We rent field machinery to farms and contractors, and want a battery-powered spraying hexacopter for plots that are too small or too wet for a tractor. Customers have little training, and machines come back dirty, scraped and sometimes dropped.

1. Carry 10 litres (10 kg) of spray, and hover for 0.16 hours with the tank full.
2. Run on the packs that our depots charge: 44.4 V, 16 Ah, 710 Wh, 190 mm wide, 216 long, 80 high, 4.4 kg, with socket and pull grip on one 190 mm end. Packs are changed without tools.
3. Spray through the flat-fan tips that we stock (110 degrees, 0.8 l/min at 3 bar). Empty the tank in one flight, over a swath of at least 3 m from 3 m height.
4. If one motor dies with the tank full, still come down under control.
5. Weigh no more than 20 kg with battery and empty tank.
6. Pack into 1,100 x 1,100 x 850 mm for our vans, by two people without tools.
7. Stand safely on a 15 degree slope, and survive a level landing at three times its full weight.
8. Withstand its own spray, liquid fertiliser and rinsing with a hose.
9. Fill through an opening of at least 70 mm.
10. Let depot staff change a blade, a motor or the pump with hand tools.
11. We expect 100 a year, at a works cost of at most 6,000 euros without battery and transmitter.
12. The maker should be an ordinary light-machinery shop, with sheet work, welding, machining, routing and 3D printing. Its suppliers should cover castings, forgings, mouldings in plastic and rubber, composite tube, springs, circuit boards and surface treatment.

**Design reasoning**

## What the full tank demands

The craft should weigh 17 kg dry, so it takes off at 27 kg, or 265 N. Each of six rotors hovers at 44 N.

A 24 inch propeller sweeps 0.29 m². Its ideal power is 44^1.5 / √(2 × 1.2 × 0.29) = 350 W, or about 580 W from the battery at 60 % overall efficiency. Six take 3.5 kW. With 80 % of 710 Wh usable, that gives 0.16 h. A 20 inch propeller needs 24/20 of the power and lasts only 0.135 h.

Even if all 580 W reached the shaft, that would be 1.46 N m at 3,800 rpm. I choose a direct-drive outrunner rated at 1.6 N m, 3.3 peak. At its peak the propeller gives at least 44 × 3.3 / 1.46 = 100 N, so six lift 2.3 times the weight. With one motor dead and its opposite shut down, four carry 66 N each at up to 2.2 N m: above the rating, below the peak, enough thrust to land. The two beside each stopped rotor turn the same way, though, so a tilt toward either stopped rotor also yaws the craft. The structure is sized for 116 N, which the peak torque gives if 14 % of the hover power is lost before it reaches the shaft.

## Layout: wide in the air, narrow in the van

Rotors stand 660 mm from the centre and from each other. The blades reach 305 mm, which leaves 50 mm between tips.

| Choice | Options | Outcome |
|---|---|---|
| Packing | Fixed arms | 1,422 mm over the pods; too wide |
| | Arms folding sideways | Pivots are 163 mm apart and arms about 500 long, so six at one height collide |
| | **Arms folding 70 degrees down** | About 835 mm over the rotors |
| Hub plates | Carbon laminate | Stiffest, but dear and conductive |
| | Aluminium sheet | Nearly twice as heavy as phenolic, and conductive under the power board |
| | **Phenolic laminate** | Cheap, insulating, 11 MPa from thrust |
| Tank | Blow moulded | The tool is too dear for 100 a year |
| | **Rotomoulded** | Cheap tool, closed shell |
| Spraying | One tip | 12.5 minutes for 10 litres; longer than a flight |
| | **Two tips, 1,350 mm apart** | 6.3 minutes |

The tank hangs between splayed legs with the battery on top, so the changing load stays near the middle.

## An arm that lift locks by itself

Thrust bends the arm upward about its pivot: 116 N × 497 mm = 58 N m. A bridge 77 mm out stops it with 58 / 0.077 = 750 N, and the pivot holds down 630 N. The latch therefore never carries thrust. It holds the arm's weight, about 5 N m, or 185 N at 27 mm, and about three times that in a hard landing. Its 6 degree cone enters a bush set 0.2 mm low and wedges the arm against the bridge without play.

The 30 x 27 mm carbon tube sees 116 × 420 mm = 49 N m at the bridge, or 53 MPa on 912 mm³. A bonded sleeve spreads the bridge's force.

The hub plates are 66.5 mm apart between centres, so each takes 58 / 0.0665 = 870 N per arm. At the outer screws the bottom plate has 81 mm² left: 11 MPa.

A polyurethane roller ends the fold. The folded latch hole is 3 degrees longer than the pin needs, so a falling arm hits the roller and not the plunger.

## Rotors that meet spray and stones

Two sealed 10 x 22 x 6 mm bearings stand 21.8 mm apart between centres in a turned post, whose lip takes the thrust. A sleeve between the outer rings and a spacer between the inner ones keep the clamping force off the balls.

Blades swing on 8 mm pins and straighten as they spin. At 116 N the rotor turns at 3,800 × √(116 / 44) = 6,170 rpm, and a blade pulls about 2.2 kN. The 72 mm² across its eye sees 31 MPa, with a local peak estimated at 74 against some 105 for the damp material; this leaves out heat and fatigue, and needs an overspeed and an endurance test.

## Legs, tank and booms

Three times full weight is 27 × 9.81 × 3 / 4 = 199 N per leg. At the tank clamp, 88 mm inboard of the skid, this makes 17.5 N m in an 18 x 15 mm tube, or about 77 MPa beside the clamp's pin hole. The tank ties the legs together there.

Each boom swings 70 degrees forward after a pin is pulled. A stay carries its outer weight to the hub, so the fork can be plain printed nylon.

## Pieces and how they are made

At 100 craft a year, tools pay only for shapes that nothing else makes well, or that wear out.

| Pieces | Material | Process, and what it asks |
|---|---|---|
| Hub plates, controller shelf | phenolic laminate | Routed; rounded inside corners |
| Cheeks, bridges, arm roots, pods, leg sockets, mast foot | aluminium 6061-T6 | Milled; few set-ups, corner radii from 1.6 mm |
| Bells, stator posts, sleeves | aluminium 6061-T6 | Turned; critical bores in one chucking |
| Hub posts, propeller plates | aluminium 7075-T6 | Turned; milled |
| Pivot pins, shafts, blade pins | stainless steel 303 | Turned |
| Hub wall, tees, collars, clamps, forks, lamp hoods | PA12 | Powder printed; no tool; a slit or some play where a tube fits |
| Blades | PA6-GF30 | Moulded; 600 of each hand a year plus spares, 2 degrees draft at the root |
| Lamp lens | PC | Moulded |
| Tank | HDPE | Rotomoulded; blind pockets for inserts |
| Filler and sump necks | HDPE | Turned, then welded on |
| Caps | acetal (POM) | Turned |
| Battery tray, pump bracket | aluminium 5052-H32 | Laser-cut; the tray has one bend |
| Cross bars, stays | aluminium 6061-T6 | Sawn and tapped |
| Seals | EPDM rubber and sponge | Laser-cut |

Bought: motor parts, controllers, carbon tubes, bearings, index plungers, pump, nozzles, fittings and avionics.

## Power and liquid

Hover draws 3,500 / 44.4 = 79 A through a plug rated for 200 A lasting and 350 A peak. All six drives at their peak take 312 A. Leads run inside the arm tubes, with a loop at each hinge for folding. They enter the hub through split grommets in a wall with sponge gaskets. A printed guard keeps the battery leads off the plate's edge.

Liquid runs through a strainer and a 12 mm hose to a 5 l/min pump, then through 8 mm hoses to both nozzles, which need 1.6 l/min together.

## Assembly and depot work

Electronics go on the bottom plate first, then six finished arms, both skid frames and the top plate. Pump, tank and booms follow, then the battery and last the propellers.

A motor comes off with its post after its pod is opened and one plug pulled. The pump has its own plug outside the hub. The battery slides in from the rear over two ramps and is strapped down.

## Check against the brief

| Need | Verdict |
|---|---|
| 10 litres | To be tested by filling |
| 0.16 h hover | To be tested: the calculation gives 0.16 h without margin, and each extra kilogram shortens it; if a drive measures under 60 %, weight must come off |
| Depot's pack, no tools | Size met: 190 x 216 x 80 mm fits, 24 mm below the hub plate; straps and plug work by hand, but the depots must still confirm the socket |
| Tank emptied in one flight | Met: 6.3 of 9.6 minutes |
| 3 m swath | To be tested in the downwash |
| One motor dead | Thrust suffices; control isn't shown: software that lets the heading go must be worked out, then tested |
| 20 kg | Met on the estimate of 17 kg; to be weighed |
| Packed size, no tools | Met: about 880 x 920 x 755 mm with booms on, within 1,100 x 1,100 x 850 |
| 15 degree slope | Met: even with the centre of mass at the top plate, 232 mm of foot against 451 mm of height gives 27 degrees |
| Hard landing | To be tested, after sums for the plates' bending and the notch at the legs' pin holes |
| Spray and rinsing | Not met yet: ammonium fertiliser attacks the brass nozzle fittings, blade bushes and stay inserts, which must become stainless steel, the bushes with a PTFE lining so that they don't seize on their steel pins; then to be tested |
| 70 mm filler | Met: 82 mm |
| Blade, motor, pump changed with hand tools | Hand tools suffice, with blades replaced in pairs matched by weight; the rotor's balance after a change is to be tested |
| 6,000 euros | Not costed; phenolic plates, printed nylon and the rotomoulded tank serve it, but quotes must settle it before release |
| Ordinary shop | Met: every process above is the shop's or its suppliers' |

Trade-offs, some still open:
- The hub plates bend out of plane at the legs, so the drop test must watch them. Their cut edges can also take up water and must be sealed, which isn't in the model yet.
- There is no main fuse, so that none can blow in flight. The battery plug is the only hard isolator. The depots must still confirm the pack's socket and its own guard against a short; without that guard, a fuse is needed.
- The arms touch the floor at about 47 degrees, so the hub must be lifted to finish the fold. The folded craft stands on its lamp hoods.
- The boom pins come right out and can be lost; each needs a tether, still to be drawn.
- Changing a whole arm means removing 34 screws from the top plate.

design.py (build123d, millimetres) builds the pieces and their assembly, and ends with product, the parts list, where each made piece names the folder of its shop programs. Its other words: bodies: what moves as one, the first standing still; joins: how the copies of a body hold; joints: a tree, each at 0 in the pose drawn; stops: copies that meet at the end of a range; cables: drawn only; order: each copy with the way it comes from, and how far; show: about six seconds of the product at work; carries: the load of its use; yearly: how many are made in a year; spec: the ratings, loads, sizes and flows of such a product; drives: what moves each axis; tools: tool points with their payload; balances: it walks, flies, swims or balances; tolerances: datums, sizes and fits that matter, by piece. Part 1 of 5:

FILE: design.py
"""Agricultural spraying hexacopter: 10 litre tank, 1320 wheelbase, 24 inch folding propellers, 12-cell battery."""

import functools
import math

from build123d import *


# ---- Layout: z up from the floor, the filler toward -y, arm 1 along +x ----
ROTOR_R, ARM_Z = 660, 415
ARM_ANGLES = range(0, 360, 60)
PROP_ANGLES = (90, -24, 27, 90, -26, 28)
HANDS = (1, -1, 1, -1, 1, -1)  # 1 turns anticlockwise, seen from above
FOLD, BOOM_FOLD = 70, 70  # arms fold down until they hang just outside the skids; booms fold forward, to lie between two arms
PITCH = {3: 0.5, 4: 0.7, 5: 0.8, 6: 1}  # metric coarse threads
CLEAR = {3: 3.4, 4: 4.5, 5: 5.5, 6: 6.6}  # clearance holes
SLIT, LEAD_IN = 1.5, 0.6  # of every clamp
PIVOT_WASHER, BLADE_WASHER = (12, 6.2, 1), (18, 8.2, 0.5)  # PTFE
WASHERS = {5: (10, 5.3, 1), 6: (12, 6.4, 1.6)}  # ISO 7089
SHOULDER = (25, 9.5, 4.5)  # screw ISO 7379, 6 x 25: shoulder, thread M5, head
SMALL_R, MEDIUM_R, LARGE_R = 1.6, 2.2, 4.2  # milled inside corners

# ---- Hub ----
PLATE_T, HUB_LOW, HUB_HIGH = 2.5, -30, 34  # the plates' inner faces, from the arm axis
FLOOR_Z, ROOF_Z = ARM_Z + HUB_LOW, ARM_Z + HUB_HIGH
BELLY_Z, DECK_Z = FLOOR_Z - PLATE_T, ROOF_Z + PLATE_T
PLATE_TIP, PLATE_HALF = 208, 29.5
TOP_NOTCH, BOTTOM_NOTCH = (180, 18.5), (155, 20.5)  # radius of its end, half width
LEG_Y, LEG_POST_X, MID_POST_Y = 70, (121, 141), 134
LEG_POSTS = [(s * x, t * LEG_Y) for s, t in ((1, -1), (1, 1), (-1, 1), (-1, -1)) for x in LEG_POST_X]
MID_POSTS = [(0, -MID_POST_Y), (0, MID_POST_Y)]
POST_D, POST_H, POST_TAP, POST_FLATS, POST_HEX_H = 8, HUB_HIGH - HUB_LOW, 11, 7, 6
LEG_STUD, LEG_STUD_DEPTH = 20, 8  # two steel studs M4 hold each leg: long, and how deep in its socket
WALL_R, WALL_T, WALL_RIM, WALL_LUG_R, WALL_LUG_T, WALL_LUG_ANGLES = 100, 2, 5, 90, 4.5, (90, 210, 330)
SPONGE_T, WALL_SEAL = 3, 2  # closed-cell EPDM sponge, and the room that it has above and below the wall
PORT_R, PORT_T, GROMMET_LIP = 96.5, 4, 1  # every lead passes the wall in a split grommet that grips it
ARM_PORT, MAIN_PORT, THIN_PORT, THIN_PORT_Z, THIN_PORT_ANGLES = 22, 17, 10, 12, (270, 40, 140)  # the thin leads: GPS and both antennas
ARM_LEAD, SIGNAL_LEAD, SIGNAL_Z, MAIN_LEAD, THIN_LEAD, PHASE_LEAD = 4, 2, 4, 11, 3, 3.4  # across the insulation: 12 AWG, a twin lead, 4 AWG, coaxial, 14 AWG
PUMP_LEADS = [(-4, 2.2), (0, 1.6), (4, 2.2)]  # y, across: minus, signal, plus
BOARD_R, BOARD_T, BOARD_LIFT, BOARD_HOLE = 65, 2, 5, 3.2  # distribution board
BOARD_HOLES = [(x, y) for x in (-31, 31) for y in (-21, 21)]
BOARD_Z = FLOOR_Z + BOARD_LIFT
SOCKET_R, AUX_ANGLES, MAIN_PADS = 55, (30, 150), [(-11, 44), (11, 44)]  # arm sockets; pump and power module; battery minus and plus
XT60, XT30 = (8.2, 15.8, 14, 7.2, 4.5), (5.2, 10.2, 10, 5, 1.8)  # thick, wide, high, pin pitch, pin hole
PLUG_H, TERMINAL_HOLE, TERMINAL_D, TERMINAL_H = 9, 9, 16, 10
LUG_W, LUG_T, LUG_BARREL = 14, 3, (10, 12, 28)  # cable lug for 25 mm2: across, from, to
MAIN_Z = BOARD_Z + BOARD_T + TERMINAL_H + LUG_BARREL[0] / 2
PUMP_GROMMET, HUB_VENT = (71, 41, 20), (0, 0, 10)  # x, y, hole
ANTENNAS, ANTENNA_THREAD, ANTENNA_L = [(145, 98), (-145, 98)], (6, 0.75), 70  # under the hub, behind the rear legs
CLIP_Y, CLIP_T, CLIP_W, CLIP_HOLE_X, CLIP_END = 178, 1.2, 10, 13, 18  # a P-clip takes the pull off each battery lead's terminal
GUARD_HALF, GUARD_T, GUARD_NOSE, GUARD_LIP, GUARD_RIB = 45, 2.5, 10, 8, (5, 12)
SHELF_L, SHELF_W, SHELF_LIFT = 74, 54, 25
SHELF_Z = BOARD_Z + BOARD_T + SHELF_LIFT
CONTROLLER, CONTROLLER_PAD = (40, 54, 15), (36, 46, 3)
MODULE, MODULE_R, POWER_ANGLE, RECEIVER_ANGLE = (24, 36, 12), 81, 150, 270
ANTENNA_SOCKETS = [(6, 4), (6, -4)]  # in the receiver's lid

# ---- Arm hinge: x outward from the pivot, z from the arm axis ----
PIVOT_R, PIVOT_Z, PIVOT_D = 163, -21.5, 6
CHEEK_T, CHEEK_IN = 6, 21
CHEEK_OUT, CHEEK_MID = CHEEK_IN + CHEEK_T, CHEEK_IN + CHEEK_T / 2
CHEEK_SCREWS, EDGE_TAP = (-9, 39), 8.5
BRIDGE_X, BRIDGE_T, BRIDGE_SEAT, BRIDGE_TOP, BRIDGE_FOOT, BRIDGE_PIN_Z, BRIDGE_PLAY = 77, 14, 18, 22, -25, -13, 0.2
ARM_SLEEVE, ARM_SLEEVE_X = (33, 30.2, 40), 52  # bonded on the tube: it bears in the bridge, and spreads the lift over the carbon
BUFFER_D, BUFFER_PIN, BUFFER_SPIGOT = 16, 8, 6  # a polyurethane roller between the cheeks ends the fold
TAIL_END, TAIL_TOP, TAIL_STEP, TAIL_STRIKE = -45, -22, (-32, -13), -41  # the root's two tails swing up against it
CHEEK = [(-14, HUB_LOW, 1), (45, HUB_LOW), (69, -22, 4), (84, -22, 1), (84, BRIDGE_SEAT), (69, BRIDGE_SEAT, MEDIUM_R), (44, HUB_HIGH), (34, HUB_HIGH),
         (34, 29, MEDIUM_R), (17, 10, MEDIUM_R), (-4, 31, MEDIUM_R), (-4, HUB_HIGH), (-14, HUB_HIGH, 1)]
CHEEK_WINDOWS = [[(-0.5, 21.5), (-0.5, 16), (-4, 12), (-4, -13), (14, 7)], [(20, 7), (35, -8), (35, 24)], [(17, 4), (2, -13), (8, -16), (8, -25), (18, -25), (18, -16), (22, -12), (33, -12)],
                 [(43, 21), (43, -26), (66, -18)], [(44, 29), (70, -13), (70, 12)], [(75, -8), (79, -8), (79, 3), (75, 3)]]
ROOT_HALF, ROOT_X, ROOT_LOW, ROOT_SHOULDER, ROOT_ROOF, ROOT_R = 19.9, (2, 50), -29, 10.5, 17, 5.2
ROOT_LUG, ROOT_TOP, ROOT_CHANNEL, ROOT_BORE, ROOT_SCREWS, ROOT_SCREW_Z, ROOT_KEY_X = 7, 28, 10, 26, (15, 39), 23.5, 16
LATCH_X, LATCH_D, LATCH_THREAD, LATCH_TRAVEL, LATCH_DEPTH = 27, 6, 10, 4.5, 4
LATCH_TIP, LATCH_TAPER, LATCH_RESERVE = 5, 6, 1.5  # the pin's cone locks itself, and can go so much further in as the lock wears
LATCH_BUSH, LATCH_OFFSET = (10, 8), 0.2  # the bush lies so much lower than the pin, whose cone wedges the arm up against the bridge
FOLDED_SLOT_DEPTH, OVERRUN = 3.5, 3  # the folded arm's latch hole is so many degrees longer, so that a blow goes to the buffer alone
PIN_PLAY, PIN_HEAD, PIN_GROOVE = 0.04, (9, 2), (5, 0.75)
TUBE_D, TUBE_WALL, TUBE_START, TUBE_L, KEY_SEAT = 30, 1.5, 5, 440, 18
BUNG_T, SEAL_GRIP = 4, 0.6  # a rubber bung shuts the tube's inner end; each rubber plug is so much wider than its seat
ARM_WAYS = [(-XT60[3] / 2, 0, ARM_LEAD), (XT60[3] / 2, 0, ARM_LEAD), (0, SIGNAL_Z, SIGNAL_LEAD)]  # minus, plus, signal

# ---- Motor pod: x outward from the rotor axis, z from the arm axis ----
POD_R, POD_FRONT, POD_REAR, POD_WAIST, POD_HALF, POD_BLEND = 38, 33, -96, -58, 18, 24
MOUNT_H, MOUNT_ROUND, MOUNT_ROOM, MOUNT_REAR_ROOM, MOUNT_LUG = 14, 3, 6.5, 9.5, 5
SPINE_HALF, SPINE_END = 10, -39
COVER_H, COVER_ROUND, COVER_ROOM, COVER_LUG, FIN_ROOT = 17, 5, 11, 6.5, 13
GASKET_SPONGE, GASKET_ROOM, COVER_PAD_D = 1.5, 1, 7  # closed-cell EPDM sponge under cover, hood and lens, and the room that their hard stops leave it
SEAT_ROUND = 4
SEAT_END = PIVOT_R + TUBE_START + TUBE_L - ROTOR_R + SEAT_ROUND
LUG_X, LUG_OUT, POD_KEY_X = (-91, -71), 25.5, -81
POD_CLAMPS = [(x, y) for x in (-86, -76) for y in (-21.5, 21.5)]
POD_ROOM = [(26, 20), (12, 20), (10, 33), (-14, 32), (-49, 16)]
POD_REAR_ROOM = [(-26, 22), (-46, 14)]
FIN_PITCH, FIN_GAP = 6, 3.4
FIN_SLOTS = [x for x in range(-42, 25, FIN_PITCH) if x]
POD_BOSS_D, POD_BOSS_H, POD_BOSS_TAP = 7, 4, 5  # under the rotor's axis, tapped for a nozzle hanger
TUBE_SEAL = (35, 29.4, 3)  # a rubber ring at the sleeve's mouth
MOUNT_NOTCHES, COVER_NOTCHES, NOTCH_Y, NOTCH_Z = range(-90, -35, FIN_PITCH), range(-66, -47, FIN_PITCH), 12, 11
FLANK_DEPTH, FLANK_Z, SPINE_NOTCHES, SPINE_NOTCH_Z = 1.5, -9, (-48, -42), 16.5  # the fins run up the cover's flanks, and two cross the spine
RIVET_SPOT, RIVET_SPOT_D = (-55, 17.5, 3.5), 3  # the floor of a blind hole on each side of the sleeve
COVER_SCREWS, ESC_SCREWS, HEAD_ROOM = [(18, -27), (18, 27)], [(-30, 0), (12, 0)], 6.4
PHASE_X, PHASE_SLOT, PHASE_SEAT = -28.5, (21, 8), (24, 11, 3)  # the phase plug passes the slot; a rubber seal in the seat over it grips the leads
LAMP_NOTCH, LAMP_WAYS, LAMP_LEAD = (5, 4), [(-1.6, -2), (1.6, -2)], 1.5
DRAINS, DRAIN_D = [(FIN_SLOTS[0], 0), (FIN_SLOTS[-1], 0)], 2.5  # the front one is the room's lowest point when the arm is folded
ESC_X, ESC_W, ESC_H = (-36, 20), 38, 11
PHASE_SOCKET, PHASE_AT, PHASE_PITCH, PHASE_PLUG_L = (18, 10, 6), (1.5, 4), 5.5, 8  # three poles, keyed; its mouth faces +y
LAMP_SOCKET, LAMP_SOCKET_X, LAMP_PLUG_H = (4, 6, 4), 16, 2  # two poles, keyed
LAMP_Z, LAMP_HALF, LAMP_H, LAMP_SCREW_Y, LAMP_BOARD_X, LENS_H, LENS_SEAT = -4, 17, 14, 13, 41.5, 7.4, 3
LENS_ROOM, LENS_DRAFT, GATE_ROOM, LAMP_T, LENS_GASKET_L = (17, 10.6, 5.4), 1, 0.6, 1.6, 20.2
LAMP_PADS = [(-2, 4), (2, 4)]  # minus, plus
HOOD_HALF, HOOD_BACK, HOOD_FRONT = 19.5, POD_FRONT + GASKET_ROOM, 51  # the folded craft stands on its six hoods, whose rims guard the lenses
HOOD = [(HOOD_BACK, -14.5), (HOOD_FRONT, -14, 2), (HOOD_FRONT, 6, 2), (38, MOUNT_H, 2), (HOOD_BACK, MOUNT_H)]
HOOD_GASKET, HOOD_BOSS_D, HOOD_WINDOW = (37, 26), 6, ((-4, 4), (-5, 2))

# ---- Outrunner, 62 x 18 stator ----
FLANGE_D, FLANGE_Z, FLANGE_PCD = 42, 9.5, 35
FLANGE_SCREWS = [(FLANGE_PCD / 2 * math.cos(math.radians(a)), FLANGE_PCD / 2 * math.sin(math.radians(a))) for a in range(45, 360, 90)]
STATOR_D, STATOR_BORE, STATOR_Z, STATOR_H, SLOTS, COIL_END = 62, 28, 19, 18, 24, 2.5
BEARING_BORE, BEARING_D, BEARING_W, BEARING_Z, LIP_D, LIP_T = 10, 22, 6, (9.7, 31.5), 19, 1.5  # 6900
LIP_Z, BEARING_RACE = BEARING_Z[1] + BEARING_W, 6.9
HOUSING_R, JOURNAL_R = (BEARING_D - 0.01) / 2, (BEARING_BORE - 0.01) / 2  # the middles of the bearing fits M6 and g6: the shaft slides in by hand
RACE_SPACER, RACE_COLLAR, SHAFT_DRAW = (13, 10.1), (18.4, 3), 0.4  # the shaft ends so far inside the lower bearing, so that its screw clamps both inner rings and their spacer
MAGNET_BORE, MAGNET_D, MAGNET_Z, POLES = 63, 69, (17, 39), 28
BELL_D, BELL_LOW, BELL_CEILING, BELL_SLIT, BELL_NECK, BELL_CAP, BELL_RIM, BELL_TOP, BELL_SEAT = 72, 15, 40.5, (42, 44.5), 58, 70, 46, 48, 36
VENT_R, VENT_D, VENTS, VENT_TOP = 29.5, 5, 10, 43.5
SHAFT_SEAT, SHAFT_PRESS, SHAFT_HEAD, SHAFT_TAP = 13, 0.04, (16, 1.5), 11
SHAFT_NOSE = 5

# ---- Propeller ----
BLADE_PIVOT, BLADE_PIN, BLADE_BUSH, PROP_SCREW_X = 27, 8, 10, 12
PROP_HALF, PROP_WAIST, PROP_LOWER_T, PROP_UPPER_T, SPACER_D, SPACER_BORE = 9, 12, 5, 3, 7, 4.2
BLADE_PIN_HEAD, BLADE_PIN_PRESS, BLADE_SCREW_HEAD = (11, 1.5), 0.04, (12, 1.5)
BLADE_PIN_PROUD = 0.1  # the pin ends so far over the upper plate, so that its screw seats on it and pinches nothing
BLADE_SPRING, BLADE_SPRING_ROOM = (16, 8.2, 0.4, 0.9), 0.6  # disc spring DIN 2093 C 16: its 130 N alone set the hinge's friction, 0.2 N m
BLADE_ROOT_T, BLADE_ROOT_R, BLADE_NECK, BLADE_DRAFT = 6, 11, 24, 2  # the root runs out into the wing as a wedge, at the neck
PROP_GAP = BLADE_SPRING_ROOM + 2 * BLADE_WASHER[2] + BLADE_ROOT_T
PROP_FLOOR = BELL_TOP + PROP_LOWER_T
PROP_TOP = PROP_FLOOR + PROP_GAP + PROP_UPPER_T
BLADE_Z = PROP_FLOOR + BLADE_SPRING_ROOM + BLADE_WASHER[2] + BLADE_ROOT_T / 2
BLADE_FOLD = 180 - math.degrees(math.asin((BLADE_ROOT_R + SPACER_D / 2) / (BLADE_PIVOT - PROP_SCREW_X)))
BLADE_STOW = 85  # folded so far, the blades lie along the arm
# From the pivot: x, leading edge y and z, chord, pitch angle, thickness, camber. The wing rises outward, so that its spin takes most of the lift's moment off the root
BLADE = [(8, 10, 0, 20, 0, 5.6, 0), (17, 11.5, 0.5, 25, 2, 5.8, 0), (29, 14, 2, 38, 10, 5.5, 0.6), (44, 17, 4, 47, 15, 5, 1.4), (68, 18, 5, 49, 17, 4.5, 2),
         (108, 17, 5, 46, 13.5, 4, 2), (158, 15, 4.5, 39, 10, 3.4, 1.7), (208, 12, 3.5, 32, 8, 2.7, 1.4), (248, 8, 2.5, 25, 7, 2.1, 1), (268, 4, 2, 19, 6.5, 1.7, 0.6), (278, -2, 1.5, 11, 6, 1.4, 0.3)]
BLADE_EDGE = 0.8  # trailing edge

# ---- Landing gear: along a leg from the skid's axis ----
SKID_X, SKID_Z, SKID_L, SPLAY = 272, 16, 530, 20
LEG_D, LEG_WALL, LEG_START, SLEEVE_D = 18, 1.5, 12, 24
FOAM_D, FOAM_BORE, FOAM_Y, BAND_D, BAND_L = 2 * SKID_Z, 16, (98, 232), 26, 30
TEE_L, TEE_H, TEE_SCREW, EAR_T = 46, 38, 16.5, 10
MARKER_D, MARKER_L, SLEEVE_BORE = 20, 108, 17.4  # soft sleeves stretch onto the tubes
BAR_Z, BAR_W, BAR_L, BAR_TAP, COLLAR_H, COLLAR_REACH = 186, 14, 114, 11, 40, 19
BAR_END = LEG_Y - BAR_L / 2  # from a leg's axis
COLLAR_FACE = SHOULDER[0] - BAR_END
SOCKET_MOUTH, SOCKET_FLOOR, SOCKET_HEAD, SOCKET_BACK, SOCKET_RIB, SOCKET_RIB_HALF = -46, -16, -12, -26, -19.5, 6
SOCKET_SCREW_X, SOCKET_SCREWS, SOCKET_TAP, SAW_D, SAW_AT = -15.5, (-41, -32), 9.5, 40, (-26, -33)
CLAMP_Z, CLAMP_H, CLAMP_LUG_Y, CLAMP_LUG_T, CLAMP_SCREW_Y, CLAMP_SCREWS = 258, 20, 23, 5, -15.5, (-5, 5)
CLAMP_PIN, CLAMP_SLOT = 3, 8.5  # a spring pin through the leg carries each clamp; the lug's slot takes the tank's scatter
PRINT_PLAY = 0.2

# ---- Tank ----
TANK_WALL, TANK_ROUND, TANK_GAP = 3, 8, 17  # the gap is from a leg's axis to the tank's side
INSERT_D, INSERT_L, INSERT_FLANGE = 7, 12, (14, 3)  # blind brass inserts, across the knurl; the wall closes round each, so that none has to seal
SPARE_INSERT_D, SPARE_INSERT_FLANGE = 6, (8, 0.8)
INSERT_KNURL = 0.5  # each pocket is moulded so much narrower than the knurl that is sunk into it hot
RECESS_Z, RECESS_HALF, RECESS_FRONT, RECESS_BLEND = 268, 103, -116, 7
FILLER_AT, FILLER_TILT, NECK_D, NECK_H, NECK_PITCH = (0, -212, 289), 8, 96, 18.5, 3
SNOUT_HALF, SNOUT = 52, [(-268, 269), (-180, 195), (-173, 178), (-120, 172), (-120, 300), (-268, 300)]
SNOUT_FLARE = [(SNOUT_HALF + 16, 0), (SNOUT_HALF + 16, -142), (SNOUT_HALF, -158)]
SNOUT_SHOULDER = [(SNOUT_HALF + 30, 0), (SNOUT_HALF + 30, 260), (SNOUT_HALF, 300)]
SUMP_Y, SUMP_D, SUMP_Z, SUMP_PITCH, SUMP_THREAD = -81, 36, 94, 2, 15
NECK_BORE, NECK_SPIGOT, SUMP_BORE, SUMP_SPIGOT, SPIGOT_PLAY = 82, 88, 24, 30, 0.2  # both necks are spin-welded on
GASKET_T, GASKET_FITTED, SPONGE_FITTED = 2, 1.7, 2.1  # solid rubber at the sump, sponge under the filler cap
NECK_LAND, NECK_LEAD, THREAD_RELIEF, SUMP_LAND, SUMP_LEAD = 1.5, 2, 4.5, (14.8, 16.3), 1.7  # both rims are narrow, so that a hand can squeeze their gaskets
RELIEF_PLAY, SUMP_RELIEF = 0.5, 4  # the reliefs in both caps clear the threads of the necks and keep the gaskets
CAP_D, CAP_LOW, CAP_PILOT, CAP_T, CAP_GRIPS = 112, 2, 3.5, 4, 14
CAP_VENT = 5  # takes a duckbill valve
CAP_PANELS, CAP_PANEL_R, CAP_PANEL_DEPTH, CAP_RIB = 3, (11, 47), 1.5, 5
SUMP_CAP_D, SUMP_CAP_FLOOR, SUMP_CAP_SKIRT, STRAINER_D, STRAINER_T = 45, 7.5, 12, 27, 0.5
SUMP_GRIPS, SUMP_GRIP_R, SUMP_GRIP_DEPTH = 10, 7, 1.5  # flutes
G14, G18 = (13.16, 1.337), (9.73, 0.907)  # pipe threads G1/4 and G1/8
TRAY_T, TRAY_HALF, TRAY_Y, TRAY_LIP, TRAY_BEND = 2, 100, (-108, 130), 16, 2
TRAY_SCREWS = [(x, y) for x in (-76, 76) for y in (-88, 120)]
TRAY_HOLE, TRAY_WASHER = 8.5, (15, 5.3, 1.2)  # wide holes take the tank's scatter; washers ISO 7093 and the ramps cover them
TRAY_SLOT, TRAY_SLOT_X, TRAY_SLOT_Y, TRAY_SLOT_ANGLE = (46, 7), 26, range(-72, 93, 18), 30
TRAY_Z = RECESS_Z + INSERT_FLANGE[1]
PAD, PAD_X, PAD_Y = (24, 180, 5), 68, 18
RAMP_W, RAMP_STOP, RAMP_CREST, RAMP_TOE, RAMP_FLOOR = 30, 112, (116, 10), (146, -4.5), 3  # the pack slides in over two ramps and drops in front of them
BATTERY, STRAP_W, STRAP_T, STRAP_Y = (190, 216, 80), 25, 1.5, (-55, 55)
BATTERY_Z, BATTERY_CHAMFER, BATTERY_PLUG_Z = TRAY_Z + TRAY_T + PAD[2], 7, 45
STRAP_SLOT, BATTERY_GRIP, BATTERY_GRIP_Z = (29, 3), (120, 34, 9), 20  # the grip on the rear face: wide, out, thick
BATTERY_PLUG, BATTERY_SOCKET = (46, 30, 22), (42, 14, 18)  # wide, long, high

# ---- Spray gear ----
BOOM_D, BOOM_WALL, BOOM_START, BOOM_L, BOOM_PIVOT_Y = 16, 1, 10, 540, -33
FORK_HALF, FORK_GAP, FORK_EYE, FORK_BLOCK, FORK_REACH, FORK_SOCKET, FORK_SCREWS, FORK_SCREW_Z, FORK_STOP = 13, 7.1, 6.8, 22, 42, 22, (28, 37), -14.5, 10
FORK_BORE = BOOM_D + 0.3  # the tube slides to the floor of the sintered socket; the clamp closes the play
BOOM_SHOULDER, BOOM_DISC, DISC_SQUEEZE = 30, (12.5, 6.2, 0.7, 1), 0.2  # two disc springs on a steel washer set the fold's friction
LOCK_D, LOCK_L, LOCK_KNOB, LOCK_LIFT = 5, 31, (9, 5), 32  # a detent pin through fork and cross bar locks the spread boom
STAY_X, STAY_D, STAY_TAP, BALL_D, BALL_NECK, BALL_SHANK, BALL_STUD, STAY_RING, STAY_RING_W = 295, 7, 11, 7, 9, 10, 7, 21, 8
STAY_SEAT, STAY_LEAN, STAY_INSERT, STAY_STUD, STAY_NUT_H = (-1, 0, 19), 28, (5, 4, 8), 20, 3.2  # both ball studs lean toward the stay, and stay within 17 degrees of it
ANCHOR_DROP, ANCHOR_LEAN, ANCHOR_TURN, ANCHOR_HALF, ANCHOR_W, ANCHOR_T, ANCHOR_BOLT_X = 19, 24.5, 12, 13, 10, 4, 8
NOZZLE_X, INLET_DROP, VALVE_DROP, VALVE_ANGLE, NOZZLE_DROP = 675, 25, 41, 35, 82
PUMP_XY, PUMP_D, PUMP_Z, PUMP_PORT_Z, PUMP_PORT, PUMP_SKEW = (167, -28), 54, 64, 78, 40, 20
PUMP_SOCKET, PUMP_SOCKET_Z, PUMP_NOSE, PUMP_PLUG_L = (12, 18, 20), 97, (8.4, 14.4, 10), 14  # sealed, three poles, keyed; its mouth faces the rear
BRACKET_T, BRACKET_SCREWS, PUMP_FEET = 3, (-14, 14), [(y, z) for y in (-24, 24) for z in (30, 62)]
TEE_REACH, TEE_ROLL, TEE_HALF, FEED_HOSE = 84, 38, 21, (26, 78)
HOSE_D, HOSE_BORE, HOSE_GRIP = 12, 9, 11.7  # the claw of a push-in port closes to the last
BLEED_X, FITTING_D, COLLAR_SEAT = 420, 14, (9.4, 3)
TIES = [(-1, 323), (1, 380), (1, 460)]  # side, x

# ---- GPS mast ----
MAST_Y, MAST_D, MAST_L, FOOT_T, FOOT_BOSS, FOOT_SCREW, FOOT_SET_Z = -160, 5, 165, 2.5, (12, 17), 10, 11
FOOT_SCREWS = [(x, y) for x in (-FOOT_SCREW, FOOT_SCREW) for y in (-FOOT_SCREW, FOOT_SCREW)]
HEAD_DISH, HEAD_STEM, HEAD_BORE, PUCK_D, PUCK_H = (36, 2.5), (10, 15), 12, 62, 12

UP, DOWN = (Align.CENTER, Align.CENTER, Align.MIN), (Align.CENTER, Align.CENTER, Align.MAX)
X, Y, Z = Vector(1, 0, 0), Vector(0, 1, 0), Vector(0, 0, 1)


# ======== Drawing aids ========
def polar(r, angle):
    return r * math.cos(math.radians(angle)), r * math.sin(math.radians(angle))


def turn(point, angle):
    c, s = polar(1, angle)
    return (point[0] * c - point[1] * s, point[0] * s + point[1] * c, *point[2:])


def both_sides(half):
    """An outline from its half at +y."""
    return [*half, *((x, -y, *r) for x, y, *r in reversed(half) if y)]


def outline(corners, radius=0):
    """A face through corners (x, y) or (x, y, radius)."""
    if sum(a[0] * b[1] - a[1] * b[0] for a, b in zip(corners, [*corners[1:], corners[0]])) < 0:
        corners = corners[::-1]
    points, edges, ends = [Vector(*c[:2]) for c in corners], [], []
    for k, p in enumerate(points):
        r = corners[k][2] if len(corners[k]) > 2 else radius
        a, b = (points[k - 1] - p).normalized(), (points[(k + 1) % len(points)] - p).normalized()
        half = math.acos(a.dot(b)) / 2
        ends.append((p + a * (r / math.tan(half)), p + (a + b).normalized() * (r / math.sin(half) - r), p + b * (r / math.tan(half))))
    for k, (start, middle, end) in enumerate(ends):
        if (start - ends[k - 1][2]).length > 1e-6:
            edges.append(Edge.make_line(ends[k - 1][2], start))
        if (end - start).length > 1e-6:
            edges.append(Edge.make_three_point_arc(start, middle, end))
    return Face(Wire(edges))


def hexagon(flats):
    return outline([polar(flats / 3**0.5, a) for a in range(0, 360, 60)])


def lathe(profile):
    """Revolves a profile of (radius, z) about Z."""
    revolve(Plane.XZ * outline(profile), Axis.Z)


def rod(at, way, d, length, mode=Mode.ADD):
    with Locations(Plane(at, z_dir=way)):
        Cylinder(d / 2, length, align=UP, mode=mode)


def hole(at, way, d, depth):
    rod(at, way, d, depth, Mode.SUBTRACT)


def lead_in(at, way, d):
    """The chamfer at the mouth of a bore."""
    with Locations(Plane(at, z_dir=way)):
        Cone(d / 2 + LEAD_IN, d / 2 - LEAD_IN, 2 * LEAD_IN, align=UP, mode=Mode.SUBTRACT)


def drilled(at, way, d, depth):
    """A blind hole that ends in the drill's point."""
    point = d / 2 / math.tan(math.radians(59))
    place = Plane(at, z_dir=way)
    revolve(place * (Plane.XZ * outline([(0, 0), (d / 2, 0), (d / 2, depth), (0, depth + point)])), Axis(at, way), mode=Mode.SUBTRACT)


def tapped(at, way, d, depth):
    """A blind thread, drilled three pitches deeper."""
    drilled(at, way, d - PITCH[d], depth + 3 * PITCH[d])
    hole(at, way, d, depth)


def slab(x, y, z, mode=Mode.ADD):
    """A box between two values on each axis."""
    with Locations((sum(x) / 2, sum(y) / 2, sum(z) / 2)):
        Box(abs(x[1] - x[0]), abs(y[1] - y[0]), abs(z[1] - z[0]), mode=mode)


def tube(d, bore, length):
    with BuildPart() as p:
        Cylinder(d / 2, length, align=UP)
        Hole(bore / 2)
    return p.part


def along(at, way):
    """The place of a round piece whose +z points that way."""
    return Location(Plane(at, z_dir=way))


def leg_x(z):
    return SKID_X - (z - SKID_Z) * math.tan(math.radians(SPLAY))


def leg_run(z):
    return (z - SKID_Z) / math.cos(math.radians(SPLAY))


BAR_X = leg_x(BAR_Z)
BOOM_PIVOTS = [(s * BAR_X, BOOM_PIVOT_Y) for s in (1, -1)]
ANCHORS = [Pos(*at, BELLY_Z) * Rot(0, 0, a) for at, a in zip(BOOM_PIVOTS, (-ANCHOR_TURN, 180 + ANCHOR_TURN))]
ANCHOR_BOLTS, ANCHOR_PEGS = ([tuple((anchor * Pos(s * ANCHOR_BOLT_X, 0, 0)).position)[:2] for anchor in ANCHORS] for s in (1, -1))
HINGE_HOLES = [turn((PIVOT_R + x, y), a) for a in ARM_ANGLES for x in CHEEK_SCREWS for y in (-CHEEK_MID, CHEEK_MID)]
WALL_HOLES = [polar(WALL_LUG_R, a) for a in WALL_LUG_ANGLES]
CLIP_HOLES = [(x + math.copysign(CLIP_HOLE_X, x), CLIP_Y) for x, _ in MAIN_PADS]
REAR_EDGE = turn((PLATE_TIP, PLATE_HALF), 60)[1]
MAST_HOLES = [(x, y + MAST_Y) for x, y in FOOT_SCREWS]
# The wall's ports, at their inner faces: x level, y up, z outward
PORT = Location(Plane.YZ.offset(PORT_R))
ARM_PORTS = [Rot(0, 0, a) * Pos(0, 0, ARM_Z) * PORT for a in ARM_ANGLES]
MAIN_PORTS = [Pos(x, 0, MAIN_Z) * Rot(0, 0, 90) * PORT for x, _ in MAIN_PADS]
THIN_PORTS = [Rot(0, 0, a) * Pos(0, 0, ARM_Z + THIN_PORT_Z) * PORT for a in THIN_PORT_ANGLES]


# ======== Hub ========
def plate_outline(notch, ears=False):
    """Six tips, each notched for its arm; the ears carry the boom stays."""
    (end, half), wide = notch, 9 - BOOM_PIVOT_Y
    corners = []
    for angle in ARM_ANGLES:
        tip = [(PLATE_TIP, -PLATE_HALF, 4), (PLATE_TIP, -half, 2), (end, -half, 4), (end, half, 4), (PLATE_TIP, half, 2), (PLATE_TIP, PLATE_HALF, 4)]
        ear = [(BAR_X + ANCHOR_HALF + 2, half, 3), (BAR_X + ANCHOR_HALF + 2, wide, 6), (PLATE_TIP - (wide - PLATE_HALF) * math.tan(math.radians(30)), wide, 4)]
        if ears and angle == 180:
            tip = tip[:4] + ear
        if ears and angle == 0:
            tip = [(x, -y, r) for x, y, r in reversed(ear)] + tip[2:]
        corners += [turn(c, angle) for c in tip]
    return outline(corners)


TOP_HOLES = {3.2: HINGE_HOLES + MAST_HOLES, 4.2: LEG_POSTS + MID_POSTS}
BOTTOM_HOLES = {3.2: HINGE_HOLES + WALL_HOLES + BOARD_HOLES, 4.2: LEG_POSTS + MID_POSTS + ANCHOR_BOLTS + ANCHOR_PEGS + CLIP_HOLES, 6.2: ANTENNAS}


def make_top_plate():
    with BuildPart() as p:
        extrude(plate_outline(TOP_NOTCH), PLATE_T, dir=Z)
        for d, places in TOP_HOLES.items():
            with Locations(*places):
                Hole(d / 2)
    return p.part


def make_bottom_plate():
    with BuildPart() as p:
        extrude(plate_outline(BOTTOM_NOTCH, ears=True), PLATE_T, dir=Z)
        for d, places in BOTTOM_HOLES.items():
            with Locations(*places):
                Hole(d / 2)
        for x, y, d in (PUMP_GROMMET, HUB_VENT):
            hole((x, y, 0), Z, d, PLATE_T)
    return p.part


def make_hub_post():
    """Tapped at both ends. Its hexagon drives it, and holds it while the screw in its top is turned."""
    with BuildPart() as p:
        Cylinder(POST_D / 2, POST_H, align=UP)
        tapped((0, 0, 0), Z, 4, POST_TAP)
        tapped((0, 0, POST_H), -Z, 4, POST_TAP)
        with BuildSketch(Plane.XY.offset(POST_H)):
            Circle(POST_D)
            add(hexagon(POST_FLATS), mode=Mode.SUBTRACT)
        extrude(amount=-POST_HEX_H, mode=Mode.SUBTRACT)
    return p.part


def make_hub_wall():
    """It stands on three feet, which set the squeeze of the lower gasket. Each port is flat on both sides, for its grommet."""
    low, high, rim, inner = WALL_SEAL, POST_H - WALL_SEAL, WALL_R - WALL_RIM, WALL_R - WALL_T
    with BuildPart() as p:
        lathe([(rim, low), (WALL_R, low), (WALL_R, high), (rim, high), (rim, high - WALL_T), (inner, high - WALL_T), (inner, low + WALL_T), (rim, low + WALL_T)])
        with BuildSketch(Plane.XY.offset(low)):
            for angle in WALL_LUG_ANGLES:
                add(outline([turn(c, angle) for c in both_sides([(WALL_R - 1.5, 12), (WALL_LUG_R - 6, 6, 4)])]))
        extrude(amount=WALL_LUG_T - low, dir=Z)
        for at in WALL_HOLES:
            rod((*at, 0), Z, 8, low)
            hole((*at, 0), Z, CLEAR[3], WALL_LUG_T)
        for ports, d in ((ARM_PORTS, ARM_PORT), (MAIN_PORTS, MAIN_PORT), (THIN_PORTS, THIN_PORT)):
            with Locations(*(Pos(0, 0, -FLOOR_Z) * port for port in ports)):
                Cylinder(d / 2 + 3.5, PORT_T, align=UP)
                Cylinder(d / 2 + GROMMET_LIP + PRINT_PLAY, PORT_T, align=DOWN, mode=Mode.SUBTRACT)
                Cylinder(d / 2, PORT_T, align=UP, mode=Mode.SUBTRACT)
    return p.part


WALL_GASKET = (2 * WALL_R, 2 * (WALL_R - WALL_RIM))


def make_wall_gasket():
    return tube(*WALL_GASKET, SPONGE_T)


def make_power_board():
    with BuildPart() as p:
        Cylinder(BOARD_R, BOARD_T, align=UP)
        with Locations(*BOARD_HOLES):
            Hole(BOARD_HOLE / 2)
        with Locations(*MAIN_PADS):
            Hole(TERMINAL_HOLE / 2)
        for (*_, pitch, d), angles in ((XT60, ARM_ANGLES), (XT30, AUX_ANGLES)):
            with Locations(*(turn((SOCKET_R, s * pitch / 2), a) for a in angles for s in (-1, 1))):
                Hole(d / 2)
    return p.part


def make_controller_shelf():
    with BuildPart() as p:
        with BuildSketch():
            RectangleRounded(SHELF_L, SHELF_W, 6)
            with Locations(*BOARD_HOLES):
                Circle(BOARD_HOLE / 2, mode=Mode.SUBTRACT)
        extrude(amount=PLATE_T)
    return p.part


def pad(size):
    with BuildPart() as p:
        with BuildSketch():
            RectangleRounded(*size[:2], 3)
        extrude(amount=size[2])
    return p.part


def make_controller_pad():
    return pad(CONTROLLER_PAD)


def make_case(size, ports):
    """A cased module with rows of signal sockets (x, y, wide, long) in its lid."""
    with BuildPart() as p:
        with BuildSketch():
            RectangleRounded(*size[:2], 3)
        extrude(amount=size[2])
        chamfer(p.edges().group_by(Axis.Z)[-1], 1)
        for x, y, w, l in ports:
            slab((x - w / 2, x + w / 2), (y - l / 2, y + l / 2), (size[2] - 5, size[2]), Mode.SUBTRACT)
    return p.part


def keyed(thick, wide):
    """The section of an XT plug, with two corners cut off for its polarity."""
    return outline([(-thick / 2, wide / 2), (-thick / 2, thick / 3 - wide / 2), (-thick / 6, -wide / 2), (thick / 6, -wide / 2), (thick / 2, thick / 3 - wide / 2), (thick / 2, wide / 2)])


def make_xt_socket(size):
    thick, wide, high = size[:3]
    with BuildPart() as p:
        extrude(keyed(thick, wide), high, dir=Z)
        extrude(Pos(0, 0, high / 2) * keyed(thick - 1.6, wide - 1.6), high, dir=Z, mode=Mode.SUBTRACT)
    return p.part


def make_xt_plug(size):
    thick, wide, high = size[:3]
    with BuildPart() as p:
        extrude(keyed(thick, wide), PLUG_H, dir=Z)
        extrude(keyed(thick - 1.55, wide - 1.55), high / 2 - 0.5, dir=-Z)  # a tight push fit
    return p.part


def make_grommet(d, panel, ways):
    """With a way (x, y, across) for each lead; the slit through which they are laid in lies shut."""
    lip = d / 2 + GROMMET_LIP
    with BuildPart() as p:
        lathe([(0, -2), (lip, -2, 1), (lip, 0), (d / 2, 0), (d / 2, panel), (lip, panel), (lip, panel + 2, 1), (0, panel + 2)])
        for x, y, across in ways:
            hole((x, y, -2), Z, across, panel + 4)
    return p.part


def make_hub_vent():
    """A membrane lets the barometer breathe, and keeps spray out."""
    with BuildPart() as p:
        add(make_grommet(HUB_VENT[2], PLATE_T, []))
        hole((0, 0, 0), Z, HUB_VENT[2] / 2, PLATE_T + 2)
    return p.part


def make_main_terminal():
    with BuildPart() as p:
        Cylinder(TERMINAL_D / 2, TERMINAL_H, align=UP)
        Cylinder(TERMINAL_HOLE / 2 - 0.1, BOARD_T + 0.5, align=DOWN)
        hole((0, 0, TERMINAL_H), -Z, 6, TERMINAL_H)
    return p.part


def make_cable_lug():
    """The lead leaves along y."""
    d, start, end = LUG_BARREL
    with BuildPart() as p:
        extrude(outline([(-LUG_W / 2, -LUG_W / 2, 6), (LUG_W / 2, -LUG_W / 2, 6), (LUG_W / 2, start - 2), (d / 2 - 1, start + 2), (1 - d / 2, start + 2), (-LUG_W / 2, start - 2)]), LUG_T, dir=Z)
        rod((0, start, d / 2), Y, d - 0.2, end - start)
        hole((0, 0, 0), Z, CLEAR[6], LUG_T)
    return p.part


def make_antenna():
    """A whip that hangs from its bulkhead thread."""
    r = ANTENNA_THREAD[0] / 2
    with BuildPart() as p:
        lathe([(0, 8), (r, 8), (r, 0), (4.5, 0), (4.5, -12), (3.5, -14), (2.5, -ANTENNA_L, 2), (0, -ANTENNA_L)])
    return p.part


def make_lead_clip():
    """Drawn closed; the lead runs along y."""
    r = MAIN_LEAD / 2 + CLIP_T
    with BuildPart() as p:
        rod((0, -CLIP_W / 2, r), Y, 2 * r, CLIP_W)
        extrude(outline(both_sides([(0, CLIP_W / 2), (CLIP_END, CLIP_W / 2, 4)])), 2 * CLIP_T, dir=Z)
        hole((0, -CLIP_W / 2, r), Y, MAIN_LEAD, CLIP_W)
        hole((CLIP_HOLE_X, 0, 0), Z, 4.4, 2 * CLIP_T)
    return p.part


def make_lead_guard():
    """Slides over the bottom plate's rear edge, whose top is z = 0; the clips' screws hold it, and a rib parts plus from minus."""
    front, nose, low = CLIP_Y - CLIP_W, REAR_EDGE + GUARD_NOSE, -PLATE_T - 2 * PRINT_PLAY
    lip, (wide, high) = REAR_EDGE - GUARD_LIP, GUARD_RIB
    section = [(front, 0), (front, GUARD_T, 1), (nose, GUARD_T, 5), (nose, low - GUARD_T, 2), (lip, low - GUARD_T, 1), (lip, low - LEAD_IN), (lip + 2, low), (REAR_EDGE + PRINT_PLAY, low), (REAR_EDGE + PRINT_PLAY, 0)]
    with BuildPart() as p:
        extrude(Plane.YZ * outline(section), GUARD_HALF, both=True)
        extrude(Plane.YZ * outline([(lip, 0), (lip, high, 3), (nose, high, 6), (nose, 0)]), wide / 2, both=True)
        with Locations(*CLIP_HOLES):
            Hole(CLEAR[4] / 2)
    return p.part


def make_board_standoff():
    with BuildPart() as p:
        with BuildSketch():
            RegularPolygon(2.75, 6, major_radius=False)
        extrude(amount=SHELF_LIFT)
        hole((0, 0, 0), Z, 3, 9)
        hole((0, 0, SHELF_LIFT), -Z, 3, 9)
    return p.part


# ======== Arm hinge ========
BUFFER_AT = Vector(turn((TAIL_STRIKE, TAIL_TOP + BUFFER_D / 2 - PIVOT_Z), -FOLD)) + Y * PIVOT_Z  # in a cheek's plane
CHEEK_EDGE_HOLES = [*(((x, z, CHEEK_T / 2), (0, way, 0)) for x in CHEEK_SCREWS for z, way in ((HUB_LOW, 1), (HUB_HIGH, -1))), ((BRIDGE_X, BRIDGE_SEAT, CHEEK_T / 2), (0, -1, 0))]


def make_hinge_cheek():
    """Lies flat: x outward, y up. Both cheeks are alike, so the latch's thread stays empty in one."""
    with BuildPart() as p:
        extrude(outline(CHEEK), CHEEK_T, dir=Z)
        for window in CHEEK_WINDOWS:
            extrude(outline(window, SMALL_R), CHEEK_T, dir=Z, mode=Mode.SUBTRACT)
        hole((0, PIVOT_Z, 0), Z, PIVOT_D, CHEEK_T)
        hole(BUFFER_AT, Z, BUFFER_SPIGOT, CHEEK_T)
        hole((LATCH_X, PIVOT_Z, 0), Z, LATCH_THREAD, CHEEK_T)
        hole((BRIDGE_X, BRIDGE_PIN_Z, 0), Z, CLEAR[3], CHEEK_T)
        for at, way in CHEEK_EDGE_HOLES:
            tapped(at, way, 3, EDGE_TAP)
    return p.part


SADDLE_R, BRIDGE_RELIEF = ARM_SLEEVE[0] / 2 + BRIDGE_PLAY, CHEEK_IN - 1


def bridge_outline(relieved=True):
    with BuildSketch() as s:
        add(outline([(y, z, *r) for z, y, *r in both_sides([(BRIDGE_FOOT, CHEEK_IN, 0.5), (BRIDGE_SEAT, CHEEK_IN), (BRIDGE_SEAT, CHEEK_OUT + 1), (BRIDGE_TOP, CHEEK_OUT + 1, 1)])]))
        with Locations((0, -BRIDGE_PLAY)):
            Circle(SADDLE_R, mode=Mode.SUBTRACT)
            Rectangle(2 * SADDLE_R, TUBE_D, align=(Align.CENTER, Align.MAX), mode=Mode.SUBTRACT)
        if relieved:  # for the cheek's corner
            with Locations(*[(side * (BRIDGE_RELIEF + 2), BRIDGE_SEAT - SMALL_R) for side in (-1, 1)]):
                SlotCenterToCenter(4, 2 * SMALL_R, mode=Mode.SUBTRACT)
    return s.face()


def make_hinge_bridge():
    """Lies flat: x across the arm, y up. The tube's sleeve bears in its saddle."""
    section = bridge_outline()
    with BuildPart() as p:
        extrude(section, BRIDGE_T, dir=Z)
        for s in (-1, 1):
            hole((s * CHEEK_MID, BRIDGE_TOP, BRIDGE_T / 2), -Y, CLEAR[3], BRIDGE_TOP - BRIDGE_SEAT)
            hole((s * CHEEK_IN, BRIDGE_PIN_Z, BRIDGE_T / 2), -s * X, 3, CHEEK_IN - SADDLE_R)
    return p.part


LATCH_SEAT, LATCH_SLOPE = (LATCH_X, -ROOT_HALF, PIVOT_Z - LATCH_OFFSET), math.tan(math.radians(LATCH_TAPER))


def root_section():
    corners = both_sides([(ROOT_TOP, ROOT_LUG, 1), (ROOT_ROOF, ROOT_LUG, ROOT_R), (ROOT_SHOULDER, ROOT_HALF, 5), (ROOT_LOW, ROOT_HALF, 1), (ROOT_LOW, ROOT_CHANNEL, 1), (-KEY_SEAT, ROOT_CHANNEL, ROOT_R)])
    return Plane.YZ.offset(TAIL_END) * outline([(y, z, r) for z, y, r in corners])


def folded_slot():
    with BuildSketch(Plane.XZ.offset(ROOT_HALF)) as s:
        with Locations(Pos(0, PIVOT_Z) * Rot(0, 0, FOLD + OVERRUN / 2) * Pos(LATCH_X, 0)):
            SlotCenterToCenter(LATCH_X * math.radians(OVERRUN), LATCH_D, rotation=90)
    return s.sketch.face()


def make_arm_root():
    """Clamps the tube. The latch has a bush for the spread arm and a slot for the folded arm; the leads come in between the tails."""
    slot = folded_slot()
    with BuildPart() as p:
        extrude(root_section(), ROOT_X[1] - TAIL_END, dir=X)
        for end, top in ((TAIL_STEP[0], TAIL_TOP), (ROOT_X[0], TAIL_STEP[1])):
            slab((TAIL_END, end), (-CHEEK_IN, CHEEK_IN), (top, ROOT_TOP), Mode.SUBTRACT)
        slab((TAIL_END, ROOT_X[0]), (-ROOT_CHANNEL, ROOT_CHANNEL), (ROOT_LOW, 0), Mode.SUBTRACT)
        hole((ROOT_X[0], 0, 0), X, ROOT_BORE, TUBE_START - ROOT_X[0])
        hole((TUBE_START, 0, 0), X, TUBE_D, ROOT_X[1] - TUBE_START)
        lead_in((ROOT_X[1], 0, 0), -X, TUBE_D)
        lead_in((ROOT_X[0], 0, 0), X, ROOT_BORE)
        extrude(slot, FOLDED_SLOT_DEPTH, dir=Y, mode=Mode.SUBTRACT)
        hole((0, -ROOT_HALF, PIVOT_Z), Y, PIVOT_D, 2 * ROOT_HALF)
        hole(LATCH_SEAT, Y, LATCH_BUSH[0], 2 * ROOT_HALF)
        lead_in(LATCH_SEAT, Y, LATCH_BUSH[0])
        for x in ROOT_SCREWS:
            hole((x, -ROOT_LUG, ROOT_SCREW_Z), Y, CLEAR[3], ROOT_LUG)
            hole((x, 0, ROOT_SCREW_Z), Y, 3, ROOT_LUG)
        slab(ROOT_X, (-SLIT / 2, SLIT / 2), (0, ROOT_TOP), Mode.SUBTRACT)
        hole((ROOT_KEY_X, 0, 0), -Z, 3, KEY_SEAT)
    return p.part


PIN_GRIP = 2 * CHEEK_OUT + 0.2
PIN_R = (PIVOT_D - PIN_PLAY) / 2
PIVOT_PIN = [(PIN_R - 0.5, -PIN_GRIP - 3), (PIN_R, -PIN_GRIP - 2.5), (PIN_R, -PIN_GRIP - PIN_GROOVE[1]), (PIN_GROOVE[0] / 2, -PIN_GRIP - PIN_GROOVE[1]), (PIN_GROOVE[0] / 2, -PIN_GRIP),
             (PIN_R, -PIN_GRIP), (PIN_R, 0), (PIN_HEAD[0] / 2, 0), (PIN_HEAD[0] / 2, PIN_HEAD[1])]


def make_pivot_pin():
    with BuildPart() as p:
        lathe([(0, PIVOT_PIN[0][1]), *PIVOT_PIN, (0, PIN_HEAD[1])])
    return p.part


BUFFER_HALF, SPIGOT_R = CHEEK_IN - 0.1, (BUFFER_SPIGOT - PIN_PLAY) / 2
BUFFER_PIN_END = [(SPIGOT_R - 0.5, CHEEK_OUT - 0.5), (SPIGOT_R, CHEEK_OUT - 1), (SPIGOT_R, BUFFER_HALF), (BUFFER_PIN / 2, BUFFER_HALF)]
FOLD_BUFFER = (BUFFER_D, BUFFER_PIN, 2 * BUFFER_HALF - 1)


def make_buffer_pin():
    """Captive between the cheeks."""
    half = [(0, BUFFER_PIN_END[0][1]), *BUFFER_PIN_END]
    with BuildPart() as p:
        lathe(half + [(r, -z) for r, z in half[::-1]])
    return p.part


def make_fold_buffer():
    return tube(*FOLD_BUFFER)


def make_e_clip():
    with BuildPart() as p:
        with BuildSketch():
            Circle(5.5)
            Circle(PIN_GROOVE[0] / 2, mode=Mode.SUBTRACT)
            Polygon((0, -2), (6, -2), (6, 2), (0, 2), align=None, mode=Mode.SUBTRACT)
        extrude(amount=0.7)
    return p.part

def make_latch_body():
    with BuildPart() as p:
        with BuildSketch():
            RegularPolygon(6, 6, major_radius=False)
        extrude(amount=5)
        Cylinder(4.5, 12, align=UP)
        Cylinder(LATCH_THREAD / 2, CHEEK_T, align=DOWN)
        Hole(LATCH_D / 2 + 0.03)
    return p.part


def make_latch_pin():
    """Drawn wedged in its bush; the knob stands off the body by what is left of its travel."""
    r, tip, knob = LATCH_D / 2 - 0.01, ROOT_HALF - CHEEK_OUT - LATCH_DEPTH, 12 + LATCH_RESERVE
    with BuildPart() as p:
        lathe([(0, tip), (LATCH_TIP / 2, tip, 0.3), (r, tip + (r - LATCH_TIP / 2) / LATCH_SLOPE), (r, knob), (4, knob), (4, 25, 3), (5, 28, 1), (5, 32, 1.5), (0, 32)])
    return p.part


def make_latch_bush():
    """Its mouth lies on z = 0, flush with the root's side."""
    (d, length), mouth = LATCH_BUSH, LATCH_TIP / 2 + LATCH_DEPTH * LATCH_SLOPE + LATCH_OFFSET
    with BuildPart() as p:
        lathe([(mouth, 0), (d / 2 + 0.02, 0), (d / 2 + 0.02, length - 1), (d / 2 - 0.3, length), (mouth - length * LATCH_SLOPE, length)])
    return p.part


ARM_SLEEVE_BORE = [(ARM_SLEEVE[1] / 2 + LEAD_IN, ARM_SLEEVE[2]), (ARM_SLEEVE[1] / 2, ARM_SLEEVE[2] - LEAD_IN), (ARM_SLEEVE[1] / 2, 0)]


def make_arm_sleeve():
    """The bore's chamfer faces outward, so that no edge cuts the tube where it bends."""
    with BuildPart() as p:
        lathe([(ARM_SLEEVE[0] / 2, 0), (ARM_SLEEVE[0] / 2, ARM_SLEEVE[2]), *ARM_SLEEVE_BORE])
    return p.part


def make_tube_bung():
    """The leads are threaded through it before their plug goes on."""
    with BuildPart() as p:
        Cylinder((TUBE_D + SEAL_GRIP) / 2 - TUBE_WALL, BUNG_T, align=UP)
        for x, y, across in ARM_WAYS:
            hole((x, y, 0), Z, across, BUNG_T)
    return p.part


def make_arm_tube():
    with BuildPart() as p:
        rod((0, 0, 0), X, TUBE_D, TUBE_L)
        hole((0, 0, 0), X, TUBE_D - 2 * TUBE_WALL, TUBE_L)
        hole((ROOT_KEY_X - TUBE_START, 0, 0), -Z, 3.1, TUBE_D)  # two screws keep the motor upright
        hole((ROTOR_R + POD_KEY_X - PIVOT_R - TUBE_START, 0, 0), Z, 3.1, TUBE_D)
    return p.part


# ======== Motor pod ========
@functools.cache
def pod_outline():
    """The round base that tapers into the tube's sleeve."""
    tangent = math.degrees(math.atan2(POD_HALF, POD_WAIST) - math.acos(POD_R / math.hypot(POD_WAIST, POD_HALF)))
    return (Circle(POD_R, mode=Mode.PRIVATE) + outline(both_sides([(POD_REAR, POD_HALF), (POD_WAIST, POD_HALF, POD_BLEND), polar(POD_R, tangent)]))).face()


def pod_lugs(r=SMALL_R):
    return outline(both_sides([(POD_REAR, POD_HALF), (LUG_X[0], POD_HALF, r), (LUG_X[0], LUG_OUT, 2), (LUG_X[1], LUG_OUT, 2), (LUG_X[1], POD_HALF, r), (LUG_X[1] + 3, POD_HALF)]))


def pod_plan(r):
    """A pod's half as seen from above, with that radius beside the lugs."""
    return ((pod_outline() + pod_lugs(r)) & outline(both_sides([(POD_REAR - 1, POD_R + 1), (POD_FRONT, POD_R + 1)]))).face()


def spine_outline():
    return outline(both_sides([(POD_REAR, SPINE_HALF), (SPINE_END, SPINE_HALF, 6)]))


def round_rim(part, z, r):
    """Rounds the edges at height z, but for the sleeve's end."""
    fillet([e for e in part.edges() if abs(e.bounding_box().min.Z - z) + abs(e.bounding_box().max.Z - z) < 1e-3 and e.center().X > POD_REAR + 1], r)


def tube_seat():
    revolve(outline([(POD_REAR, 0), (POD_REAR, TUBE_D / 2), (SEAT_END, TUBE_D / 2, SEAT_ROUND), (SEAT_END, 0)]), Axis.X, mode=Mode.SUBTRACT)


def fin_notches(ends, z, way):
    """On both sides, from outside in to each (x, y)."""
    notch = outline([(-FIN_GAP / 2, POD_R), (-FIN_GAP / 2, 0, FIN_GAP / 2), (FIN_GAP / 2, 0, FIN_GAP / 2), (FIN_GAP / 2, POD_R)])
    extrude([Pos(x, s * y, z) * Rot(0, 0, 90 - 90 * s) * notch for x, y in ends for s in (1, -1)], COVER_H, dir=way, mode=Mode.SUBTRACT)


def shoulder_notches(places):
    return [(x, NOTCH_Y) for x in places]


def flank_notches():
    half_width = lambda x: (pod_outline() & Edge.make_line((x, 0), (x, 2 * POD_R))).edge().length
    return [(x, round(half_width(x) - FLANK_DEPTH, 1)) for x in (*COVER_NOTCHES, *FIN_SLOTS)]


def phase_slot(size):
    with BuildSketch() as s:
        with Locations((PHASE_X, 0)):
            SlotOverall(*size[:2], rotation=90)
    return s.face()


RIVET_SPOTS = [((RIVET_SPOT[0], s * POD_R, RIVET_SPOT[2]), -s * Y, RIVET_SPOT_D, POD_R - RIVET_SPOT[1]) for s in (-1, 1)]


def make_motor_mount():
    """The pod's upper half: it carries the stator post and clamps the tube from above."""
    base, slot, seat = pod_outline(), phase_slot(PHASE_SLOT), phase_slot(PHASE_SEAT)
    with BuildPart() as p:
        extrude(base, MOUNT_H, dir=Z)
        round_rim(p, MOUNT_H, MOUNT_ROUND)
        extrude(spine_outline(), KEY_SEAT, dir=Z)
        round_rim(p, KEY_SEAT, MOUNT_ROUND)
        extrude(pod_lugs(), MOUNT_LUG, dir=Z)
        slab((POD_FRONT, POD_R), (-POD_R, POD_R), (0, MOUNT_H), Mode.SUBTRACT)
        tube_seat()
        extrude(outline(both_sides(POD_ROOM), LARGE_R), MOUNT_ROOM, dir=Z, mode=Mode.SUBTRACT)
        extrude(outline(both_sides(POD_REAR_ROOM), LARGE_R), MOUNT_REAR_ROOM, dir=Z, mode=Mode.SUBTRACT)
        fin_notches(shoulder_notches(MOUNT_NOTCHES), NOTCH_Z, Z)
        with Locations(*[(x, 0, SPINE_NOTCH_Z) for x in SPINE_NOTCHES]):
            Box(FIN_GAP, 2 * NOTCH_Y, KEY_SEAT, align=UP, mode=Mode.SUBTRACT)
        for spot in RIVET_SPOTS:
            drilled(*spot)
        hole((0, 0, MOUNT_H), -Z, FLANGE_D + 0.1, MOUNT_H - FLANGE_Z)
        hole((0, 0, 0), Z, LIP_D, MOUNT_H)
        extrude(slot, MOUNT_H, dir=Z, mode=Mode.SUBTRACT)
        extrude(Pos(0, 0, MOUNT_H) * seat, PHASE_SEAT[2], dir=-Z, mode=Mode.SUBTRACT)
        for at in FLANGE_SCREWS + POD_CLAMPS:
            hole((*at, 0), Z, CLEAR[3], MOUNT_H)
        for at in COVER_SCREWS:
            tapped((*at, 0), Z, 3, EDGE_TAP)
        hole((POD_KEY_X, 0, 0), Z, 3, KEY_SEAT)
    return p.part
